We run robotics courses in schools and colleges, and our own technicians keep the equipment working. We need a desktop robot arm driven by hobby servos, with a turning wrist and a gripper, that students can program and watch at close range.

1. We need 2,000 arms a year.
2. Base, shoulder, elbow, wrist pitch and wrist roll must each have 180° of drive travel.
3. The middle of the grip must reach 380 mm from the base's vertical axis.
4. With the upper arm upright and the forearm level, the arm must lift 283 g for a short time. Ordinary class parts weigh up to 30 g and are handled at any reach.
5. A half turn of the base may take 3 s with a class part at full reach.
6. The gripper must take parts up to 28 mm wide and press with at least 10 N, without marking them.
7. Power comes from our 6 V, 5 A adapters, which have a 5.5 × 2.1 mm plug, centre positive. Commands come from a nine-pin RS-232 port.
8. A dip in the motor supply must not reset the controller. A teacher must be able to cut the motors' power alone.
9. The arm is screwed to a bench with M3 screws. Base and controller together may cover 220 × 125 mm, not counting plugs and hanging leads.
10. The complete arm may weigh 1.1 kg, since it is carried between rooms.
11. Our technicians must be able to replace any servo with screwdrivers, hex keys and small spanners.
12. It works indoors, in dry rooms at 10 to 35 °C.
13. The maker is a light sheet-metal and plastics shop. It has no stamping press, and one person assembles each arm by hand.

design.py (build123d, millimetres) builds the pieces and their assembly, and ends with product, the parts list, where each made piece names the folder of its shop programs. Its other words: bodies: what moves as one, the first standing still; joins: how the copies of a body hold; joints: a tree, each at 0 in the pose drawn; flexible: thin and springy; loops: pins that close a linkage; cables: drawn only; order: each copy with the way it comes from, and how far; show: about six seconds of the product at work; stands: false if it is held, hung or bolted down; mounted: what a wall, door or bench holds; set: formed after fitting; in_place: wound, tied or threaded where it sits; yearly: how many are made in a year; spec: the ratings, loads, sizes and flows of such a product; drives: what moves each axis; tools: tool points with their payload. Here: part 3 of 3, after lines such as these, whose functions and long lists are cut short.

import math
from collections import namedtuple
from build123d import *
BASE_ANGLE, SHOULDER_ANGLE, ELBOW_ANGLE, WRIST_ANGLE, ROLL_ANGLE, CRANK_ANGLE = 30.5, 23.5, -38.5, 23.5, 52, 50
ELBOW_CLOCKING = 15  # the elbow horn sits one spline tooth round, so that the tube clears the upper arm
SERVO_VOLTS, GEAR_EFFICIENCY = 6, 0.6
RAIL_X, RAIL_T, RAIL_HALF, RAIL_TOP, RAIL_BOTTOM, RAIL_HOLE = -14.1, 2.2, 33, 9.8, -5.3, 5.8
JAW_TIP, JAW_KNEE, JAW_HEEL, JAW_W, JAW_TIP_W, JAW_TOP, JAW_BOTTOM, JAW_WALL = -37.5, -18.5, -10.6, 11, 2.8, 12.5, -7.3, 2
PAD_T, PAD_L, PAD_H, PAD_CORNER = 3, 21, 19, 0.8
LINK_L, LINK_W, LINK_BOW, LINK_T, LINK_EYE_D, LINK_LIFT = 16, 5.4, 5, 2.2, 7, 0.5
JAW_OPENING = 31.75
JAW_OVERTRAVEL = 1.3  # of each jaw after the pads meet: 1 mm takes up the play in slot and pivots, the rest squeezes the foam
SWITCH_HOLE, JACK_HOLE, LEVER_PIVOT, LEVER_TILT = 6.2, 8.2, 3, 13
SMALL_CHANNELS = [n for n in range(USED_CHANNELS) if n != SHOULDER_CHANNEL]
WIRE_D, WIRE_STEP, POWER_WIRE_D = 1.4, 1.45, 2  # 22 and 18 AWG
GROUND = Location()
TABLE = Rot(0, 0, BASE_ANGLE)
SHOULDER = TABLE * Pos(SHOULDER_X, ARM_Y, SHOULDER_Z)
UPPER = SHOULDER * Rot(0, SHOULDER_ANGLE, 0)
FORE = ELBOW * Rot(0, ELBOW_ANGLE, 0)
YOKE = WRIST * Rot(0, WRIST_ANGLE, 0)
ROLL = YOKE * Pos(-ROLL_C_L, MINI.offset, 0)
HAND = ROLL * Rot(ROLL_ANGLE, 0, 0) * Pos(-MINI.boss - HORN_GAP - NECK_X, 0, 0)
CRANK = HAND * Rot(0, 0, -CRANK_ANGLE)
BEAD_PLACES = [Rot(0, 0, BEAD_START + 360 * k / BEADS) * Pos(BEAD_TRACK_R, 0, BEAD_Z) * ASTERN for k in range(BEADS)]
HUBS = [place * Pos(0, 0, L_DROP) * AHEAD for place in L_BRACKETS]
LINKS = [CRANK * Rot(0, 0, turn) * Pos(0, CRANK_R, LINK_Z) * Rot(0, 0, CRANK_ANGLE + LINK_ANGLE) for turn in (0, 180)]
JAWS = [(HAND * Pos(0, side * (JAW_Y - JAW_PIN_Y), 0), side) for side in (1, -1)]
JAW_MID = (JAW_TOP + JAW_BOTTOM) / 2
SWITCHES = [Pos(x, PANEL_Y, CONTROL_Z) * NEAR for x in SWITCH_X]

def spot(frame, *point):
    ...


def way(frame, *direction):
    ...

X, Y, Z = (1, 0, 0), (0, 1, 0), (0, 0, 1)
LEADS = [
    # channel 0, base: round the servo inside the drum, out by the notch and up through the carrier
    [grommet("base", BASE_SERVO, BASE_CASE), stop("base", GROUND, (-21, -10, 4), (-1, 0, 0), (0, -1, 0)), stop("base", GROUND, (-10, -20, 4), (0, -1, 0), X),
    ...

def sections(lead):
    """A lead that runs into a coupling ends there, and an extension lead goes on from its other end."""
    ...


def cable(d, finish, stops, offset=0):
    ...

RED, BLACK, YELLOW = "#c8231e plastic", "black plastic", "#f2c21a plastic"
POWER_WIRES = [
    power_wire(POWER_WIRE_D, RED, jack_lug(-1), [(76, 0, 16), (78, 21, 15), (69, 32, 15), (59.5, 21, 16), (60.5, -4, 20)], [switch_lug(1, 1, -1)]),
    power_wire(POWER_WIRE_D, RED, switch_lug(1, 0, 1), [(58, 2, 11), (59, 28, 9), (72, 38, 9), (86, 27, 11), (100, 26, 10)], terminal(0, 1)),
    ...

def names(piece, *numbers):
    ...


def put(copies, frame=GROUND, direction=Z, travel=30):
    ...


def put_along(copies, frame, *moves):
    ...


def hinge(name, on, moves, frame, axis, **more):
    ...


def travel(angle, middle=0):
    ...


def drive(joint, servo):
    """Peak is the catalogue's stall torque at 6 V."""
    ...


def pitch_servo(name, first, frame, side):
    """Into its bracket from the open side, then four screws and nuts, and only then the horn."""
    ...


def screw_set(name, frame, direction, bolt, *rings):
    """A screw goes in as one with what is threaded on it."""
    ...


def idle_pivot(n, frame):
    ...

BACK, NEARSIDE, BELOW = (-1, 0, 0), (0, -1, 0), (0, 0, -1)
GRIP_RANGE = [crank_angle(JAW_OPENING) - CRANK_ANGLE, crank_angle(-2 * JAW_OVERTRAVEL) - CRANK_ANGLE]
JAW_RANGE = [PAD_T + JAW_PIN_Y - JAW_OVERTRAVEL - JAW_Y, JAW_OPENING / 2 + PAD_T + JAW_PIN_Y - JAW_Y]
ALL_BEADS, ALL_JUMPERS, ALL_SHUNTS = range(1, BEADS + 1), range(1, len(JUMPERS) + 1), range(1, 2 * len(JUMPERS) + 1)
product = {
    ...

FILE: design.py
    # The tube screws, the turntable's centre screw and all nuts take a thread locker that is safe for plastics
    "joins": [
        # The pins are only snug in their slots; the turntable keeps them down
        *[[f"Bead pin-{n}", "Base drum-1", "press"] for n in ALL_BEADS],
        # The splines are push fits: their teeth carry the torque and the centre screws keep them on
        *[[hub, f"{servo} servo output-1", "press"] for hub, servo in (("Turntable-1", "Base"), ("Shoulder horn-1", "Shoulder"), ("Elbow horn-1", "Elbow"),
                                                                       ("Wrist horn-1", "Wrist"), ("Gripper body-1", "Roll"), ("Crank disc-1", "Gripper"))],
        ["Wrist bearing outer ring-1", "Roll bracket-1", "press"],
        ["Pivot nut-1", "Shoulder bracket-1", "press"], ["Pivot nut-2", "Elbow bracket-1", "press"], ["Bearing nut-1", "Wrist bracket-1", "press"],
        ["Jaw pad-1", "Far jaw-1", "glue"], ["Jaw pad-2", "Near jaw-1", "glue"],
        # The inserts are knurled and set with heat
        *[[f"Jaw insert-{n}", "Far jaw-1" if n < 3 else "Near jaw-1", "press"] for n in (1, 2, 3, 4)],
        ["Serial socket-1", "Controller board-1", "solder"],
        *[[f"Servo header-{n + 1}", "Controller board-1", "solder"] for n in range(len(SMALL_CHANNELS))],
        ["Shoulder header-1", "Controller board-1", "solder"],
        *[[f"Jumper header-{n}", "Controller board-1", "solder"] for n in ALL_JUMPERS],
        # The plugs and shunts hold by their contact springs and pull off by hand
        *[[f"Jumper shunt-{n}", f"Jumper header-{(n + 1) // 2}", "press"] for n in ALL_SHUNTS],
        *[[f"Servo plug-{n + 1}", f"Servo header-{n + 1}", "press"] for n in range(len(SMALL_CHANNELS))],
        ["Shoulder plug-1", "Shoulder header-1", "press"],
        *[[tie, "Forearm tube-1", "tie"] for tie in names("Tube tie", 1, 2)],
        ["Battery snap-1", "Carrier-1", "rests"],
    ],
    # The arm's ranges are its servos' whole travel; the host's program keeps the hand off the bench and the base
    "joints": [
        hinge("yaw", "base", "turntable", TABLE, Z, range=travel(BASE_ANGLE)),
        hinge("shoulder", "turntable", "upper arm", UPPER, Y, range=travel(SHOULDER_ANGLE)),
        hinge("elbow", "upper arm", "forearm", FORE, Y, range=travel(ELBOW_ANGLE, ELBOW_CLOCKING)),
        hinge("wrist", "forearm", "roll bracket", YOKE, Y, range=travel(WRIST_ANGLE)),
        hinge("roll", "roll bracket", "hand", ROLL, X, range=travel(ROLL_ANGLE)),
        hinge("grip", "hand", "crank", CRANK, BELOW, range=GRIP_RANGE),
        hinge("far link", "crank", "far link", LINKS[0], Z),
        hinge("near link", "crank", "near link", LINKS[1], Z),
        *[{"name": jaw, "type": "slide", "on": "hand", "moves": jaw, "at": list(spot(place, RAIL_X, 0, 0)), "axis": list(way(HAND, 0, side, 0)), "range": JAW_RANGE}
          for jaw, (place, side) in zip(("far jaw", "near jaw"), JAWS)],
        *[hinge(f"bead {n}", "base", f"bead {n}", place, Z) for n, place in zip(ALL_BEADS, BEAD_PLACES)],
        *[hinge(f"{name} switch", "base", f"{name} lever", place * Pos(0, 0, LEVER_PIVOT), BACK, range=[0, 2 * LEVER_TILT], holds_by=[f"Switch lever-{n}", f"Switch bush-{n}"])
          for n, name, place in zip((1, 2), ("logic", "servo"), SWITCHES)],
    ],
    "loops": [{"between": [f"{name} link", f"{name} jaw"], "at": list(spot(place, LINK_L, 0, LINK_T / 2)), "axis": list(way(HAND, *Z))} for name, place in zip(("far", "near"), LINKS)],
    "drives": [drive("yaw", "Base"), drive("shoulder", "Shoulder"), drive("elbow", "Elbow"), drive("wrist", "Wrist"), drive("roll", "Roll"), drive("grip", "Gripper")],
    "tools": [{"on": "Gripper body-1", "at": list(spot(HAND, JAW_TIP + PAD_L / 2, 0, JAW_MID)), "payload_kg": 0.283}],
    # Logic rail: 5 V, 60 mA from the board's regulator, fed by the user's 9 V battery through the left-hand switch, J2 and the fuse F1; that switch stops the controller.
    # The VS=VL jumper is left open, so a sag of the servo rail doesn't reach the logic.
    # Each servo has its own driver and potentiometer, and takes supply, ground and its pulse by one three-wire lead of 22 AWG:
    # channel 0 base, 1 shoulder, 2 elbow, 3 wrist pitch, 4 gripper, 5 roll. There are no brakes, fans or other sensors.
    # Stalled, they ask 0.9, 5.0, 1.6, 1.4, 0.7 and 1.2 A, and the board's copper bears all 11 A. The adapter gives less, so the host moves a full load one joint at a time.
    # The servos' own plugs bear 3 A for good. Only the shoulder passes that, above six tenths of its stall torque, so its plug and header bear 7 A.
    "cables": [cable(WIRE_D, finish, section, offset) for lead in LEADS for section in sections(lead) for offset, finish in ((-1, BLACK), (0, RED), (1, YELLOW))] + POWER_WIRES,
    "order": [
        put("Base drum-1"),
        *[step for n, place in zip(ALL_BEADS, BEAD_PLACES) for step in (
            {"group": f"roller {n}", "steps": [put(f"Bead-{n}"), put(f"Bead pin-{n}", place, Z, 12)]}, put(f"@roller {n}", travel=10))],
        put(["Base servo-1", "Base servo output-1"], GROUND, BELOW, 50),
        put(names("Tab screw", 1, 2, 3, 4), GROUND, BELOW, 45),
        {"group": "electronics", "steps": [
            put("Carrier-1"),
            {"group": "panel", "steps": [put("Switch panel-1"), *[put_along([f"Switch {part}-{n}" for part in ("body", "bush", "lever")], GROUND, (0, 8.2, 0), (0, 12, 2.8)) for n in (1, 2)],
                                         put_along(names("Switch nut", 1, 2), GROUND, (0, -6.6, 0), (0, -12, -2.8)),
                                         put("Power jack-1", GROUND, Y, 35), put("Jack nut-1", GROUND, NEARSIDE, 15)]},
            put("@panel", travel=10), put(names("Panel screw", 1, 2), GROUND, BELOW, 15), put(names("Panel nut", 1, 2)),
            put(names("Spacer", 1, 2, 3, 4), travel=10), put(names("Spacer screw", 1, 2, 3, 4), GROUND, BELOW, 15),
            {"group": "board", "steps": [put("Controller board-1"), put(["Serial socket-1", "Serial shell-1"], travel=10),
                                         *[put(f"Servo header-{n + 1}", travel=10) for n in range(len(SMALL_CHANNELS))], put("Shoulder header-1", travel=10),
                                         put(names("Jumper header", *ALL_JUMPERS), travel=10), *[put(f"Jumper shunt-{n}", travel=10) for n in ALL_SHUNTS]]},
            put("@board", travel=15), put(names("Board screw", 1, 2, 3, 4), travel=20)]},
        put("@electronics", GROUND, X, 30),
        put(names("Carrier nut", 1, 2), GROUND, BELOW, 10),
        put(names("Carrier screw", 1, 2), travel=45),

        {"group": "turntable", "steps": [put("Shoulder bracket-1"), put("Pivot nut-1", SHOULDER, NEARSIDE, 10), put("Turntable-1", GROUND, BELOW, 10),
                                         put(names("Turntable screw", 1, 2, 3, 4), GROUND, BELOW, 15), put(names("Turntable nut", 1, 2, 3, 4), travel=40)]},
        put("@turntable", travel=15),
        put("Spline screw-1", travel=50),
        *pitch_servo("Shoulder", 1, SHOULDER, Z),
        {"group": "forearm", "steps": [
            *[{"group": f"end {n}", "steps": [
                put(f"{name} bracket-1"), put(pivot_nut, FORE, NEARSIDE, 10),
                {"group": f"hub {n}", "steps": [put(f"L bracket-{n}"), put(f"Tube hub-{n}", hub, Z, 10), put(names("Hub screw", 2 * n - 1, 2 * n), hub, Z, 25),
                                                put(names("Hub nut", 2 * n - 1, 2 * n), hub, BELOW, 8)]},
                put(f"@hub {n}", hub, Z, 40),
                put(names("Bracket screw", 2 * n + 1, 2 * n + 2), FORE, Z, 15), put(names("Bracket nut", 2 * n + 1, 2 * n + 2), FORE, BELOW, 40),
                *pitch_servo(name, 4 * n + 1, FORE, BELOW)]}
              for n, hub, name, pivot_nut in ((1, HUBS[0], "Elbow", "Pivot nut-2"), (2, HUBS[1], "Wrist", "Bearing nut-1"))],
            put("Forearm tube-1"), put("@end 1", FORE, X, 20), put("@end 2", FORE, BACK, 20), put(names("Tube screw", 1, 2), FORE, BELOW, 15)]},
        {"group": "upper arm", "steps": [
            put("Lower C bracket-1"), put("Upper C bracket-1", UPPER, Z, 20), put(names("Bracket screw", 1, 2), UPPER, Z, 20),
            put(names("Bracket nut", 1, 2), UPPER, BELOW, 20), put(names("Inner damper disc", 1, 2), UPPER, NEARSIDE, 10),
            put(names("Outer damper disc", 1, 2), UPPER, Y, 10), put(names("Damper screw", 1, 2, 3, 4), UPPER, Y, 15)]},
        # Each fork slides on over its horn and the servo bracket's wall, and is centred by its idle pivot before the horn screws go in
        put("@upper arm", UPPER, Z, 50),
        *idle_pivot(1, SHOULDER),
        put("Shoulder spline screw-1", SHOULDER, NEARSIDE, 15),
        put(names("Shoulder horn screw", 1, 2), SHOULDER, NEARSIDE, 15),
        put("@forearm", UPPER, Z, 60),
        *idle_pivot(2, FORE),
        put("Spline screw-2", FORE, NEARSIDE, 15),
        put(names("Horn screw", 1, 2), FORE, NEARSIDE, 15),
        # The bearing is pressed into the loose bracket, with its leg on an anvil
        {"group": "roll unit", "steps": [put("Roll bracket-1"), put(["Wrist bearing outer ring-1", "Wrist bearing inner ring-1"], YOKE, Y, 10),
                                         put(["Roll servo-1", "Roll servo output-1"], YOKE, BACK, 30),
                                         put(names("Roll servo screw", 1, 2, 3, 4), YOKE, X, 75), put(names("Roll servo nut", 1, 2, 3, 4), YOKE, BACK, 20)]},
        put("@roll unit", YOKE, BACK, 45),
        *screw_set("bearing bolt", YOKE, Y, "Bearing screw-1", "Lock washer-1"),
        put("Spline screw-3", YOKE, NEARSIDE, 15),
        put(names("Horn screw", 3, 4), YOKE, NEARSIDE, 15),
        # The links are staked in the loose crank disc; the jaws' pins are staked with the jaws open
        {"group": "gripper", "steps": [
            put("Gripper body-1"),
            *[step for n, name, (place, side) in zip((1, 2), ("Far", "Near"), JAWS) for step in (
                {"group": f"{name} jaw", "steps": [put(f"{name} jaw-1"), put(names("Jaw insert", 2 * n - 1, 2 * n), HAND, (0, side, 0), 12), put(f"Jaw pad-{n}", HAND, (0, -side, 0), 8)]},
                put(f"@{name} jaw", HAND, (0, side, 0), 30))],
            {"group": "crank", "steps": [put("Crank disc-1"), put(names("Curved link", 1, 2), HAND, BELOW, 15)]},
            put("@crank", HAND, Z, 15)]},
        put("@gripper", HAND, BACK, 15),
        put("Spline screw-4", HAND, BACK, 40),
        put(["Gripper servo-1", "Gripper servo output-1"], HAND, BELOW, 45),
        put(names("Tab screw", 5, 6), HAND, BELOW, 40),
        put("Spline screw-5", HAND, Z, 15),
        put("Battery snap-1"),
        *[put(f"Servo plug-{n + 1}", travel=15) for n in range(len(SMALL_CHANNELS))],
        put("Shoulder plug-1", travel=15),
        put(names("Extension coupling", 1, 2), GROUND, X, 20),
        {"put": names("Tube tie", 1, 2) + ["Elbow tie-1"] + names("Lead tie", 1, 2, 3), "in_place": "tied"},
    ],
    "show": [
        {"move": {"grip": GRIP_RANGE[0], "roll": -ROLL_ANGLE, "yaw": 20}, "seconds": 0.8},
        {"move": {"shoulder": -48, "elbow": 35, "wrist": -63}, "seconds": 1.2},
        {"move": {"grip": 45}, "seconds": 0.6},
        {"move": {"shoulder": -15, "elbow": 45, "wrist": -20}, "seconds": 1},
        {"move": {"yaw": -80, "roll": -130}, "seconds": 1.3},
        {"move": {"shoulder": -54, "elbow": 40, "wrist": -50}, "seconds": 0.9},
        {"move": {"grip": GRIP_RANGE[0]}, "seconds": 0.5},
        {"move": {"yaw": 0, "shoulder": 0, "elbow": 0, "wrist": 0, "roll": 0, "grip": 0}, "seconds": 1.3},
    ],
    "stands": False,
    # Four bench screws hold the drum's tabs; at the rear they go through the carrier too, in place of its two screws and nuts
    "mounted": ["Base drum-1"],
    "spec": {"grams": 879 + 31, "volts": SERVO_VOLTS, "watts": 30,
             "work": [{"drive": "grip", "by": "motor", "out": "far jaw", "travel": JAW_OPENING / 2 + JAW_OVERTRAVEL, "newtons": 10, "rated": 400}]},
}
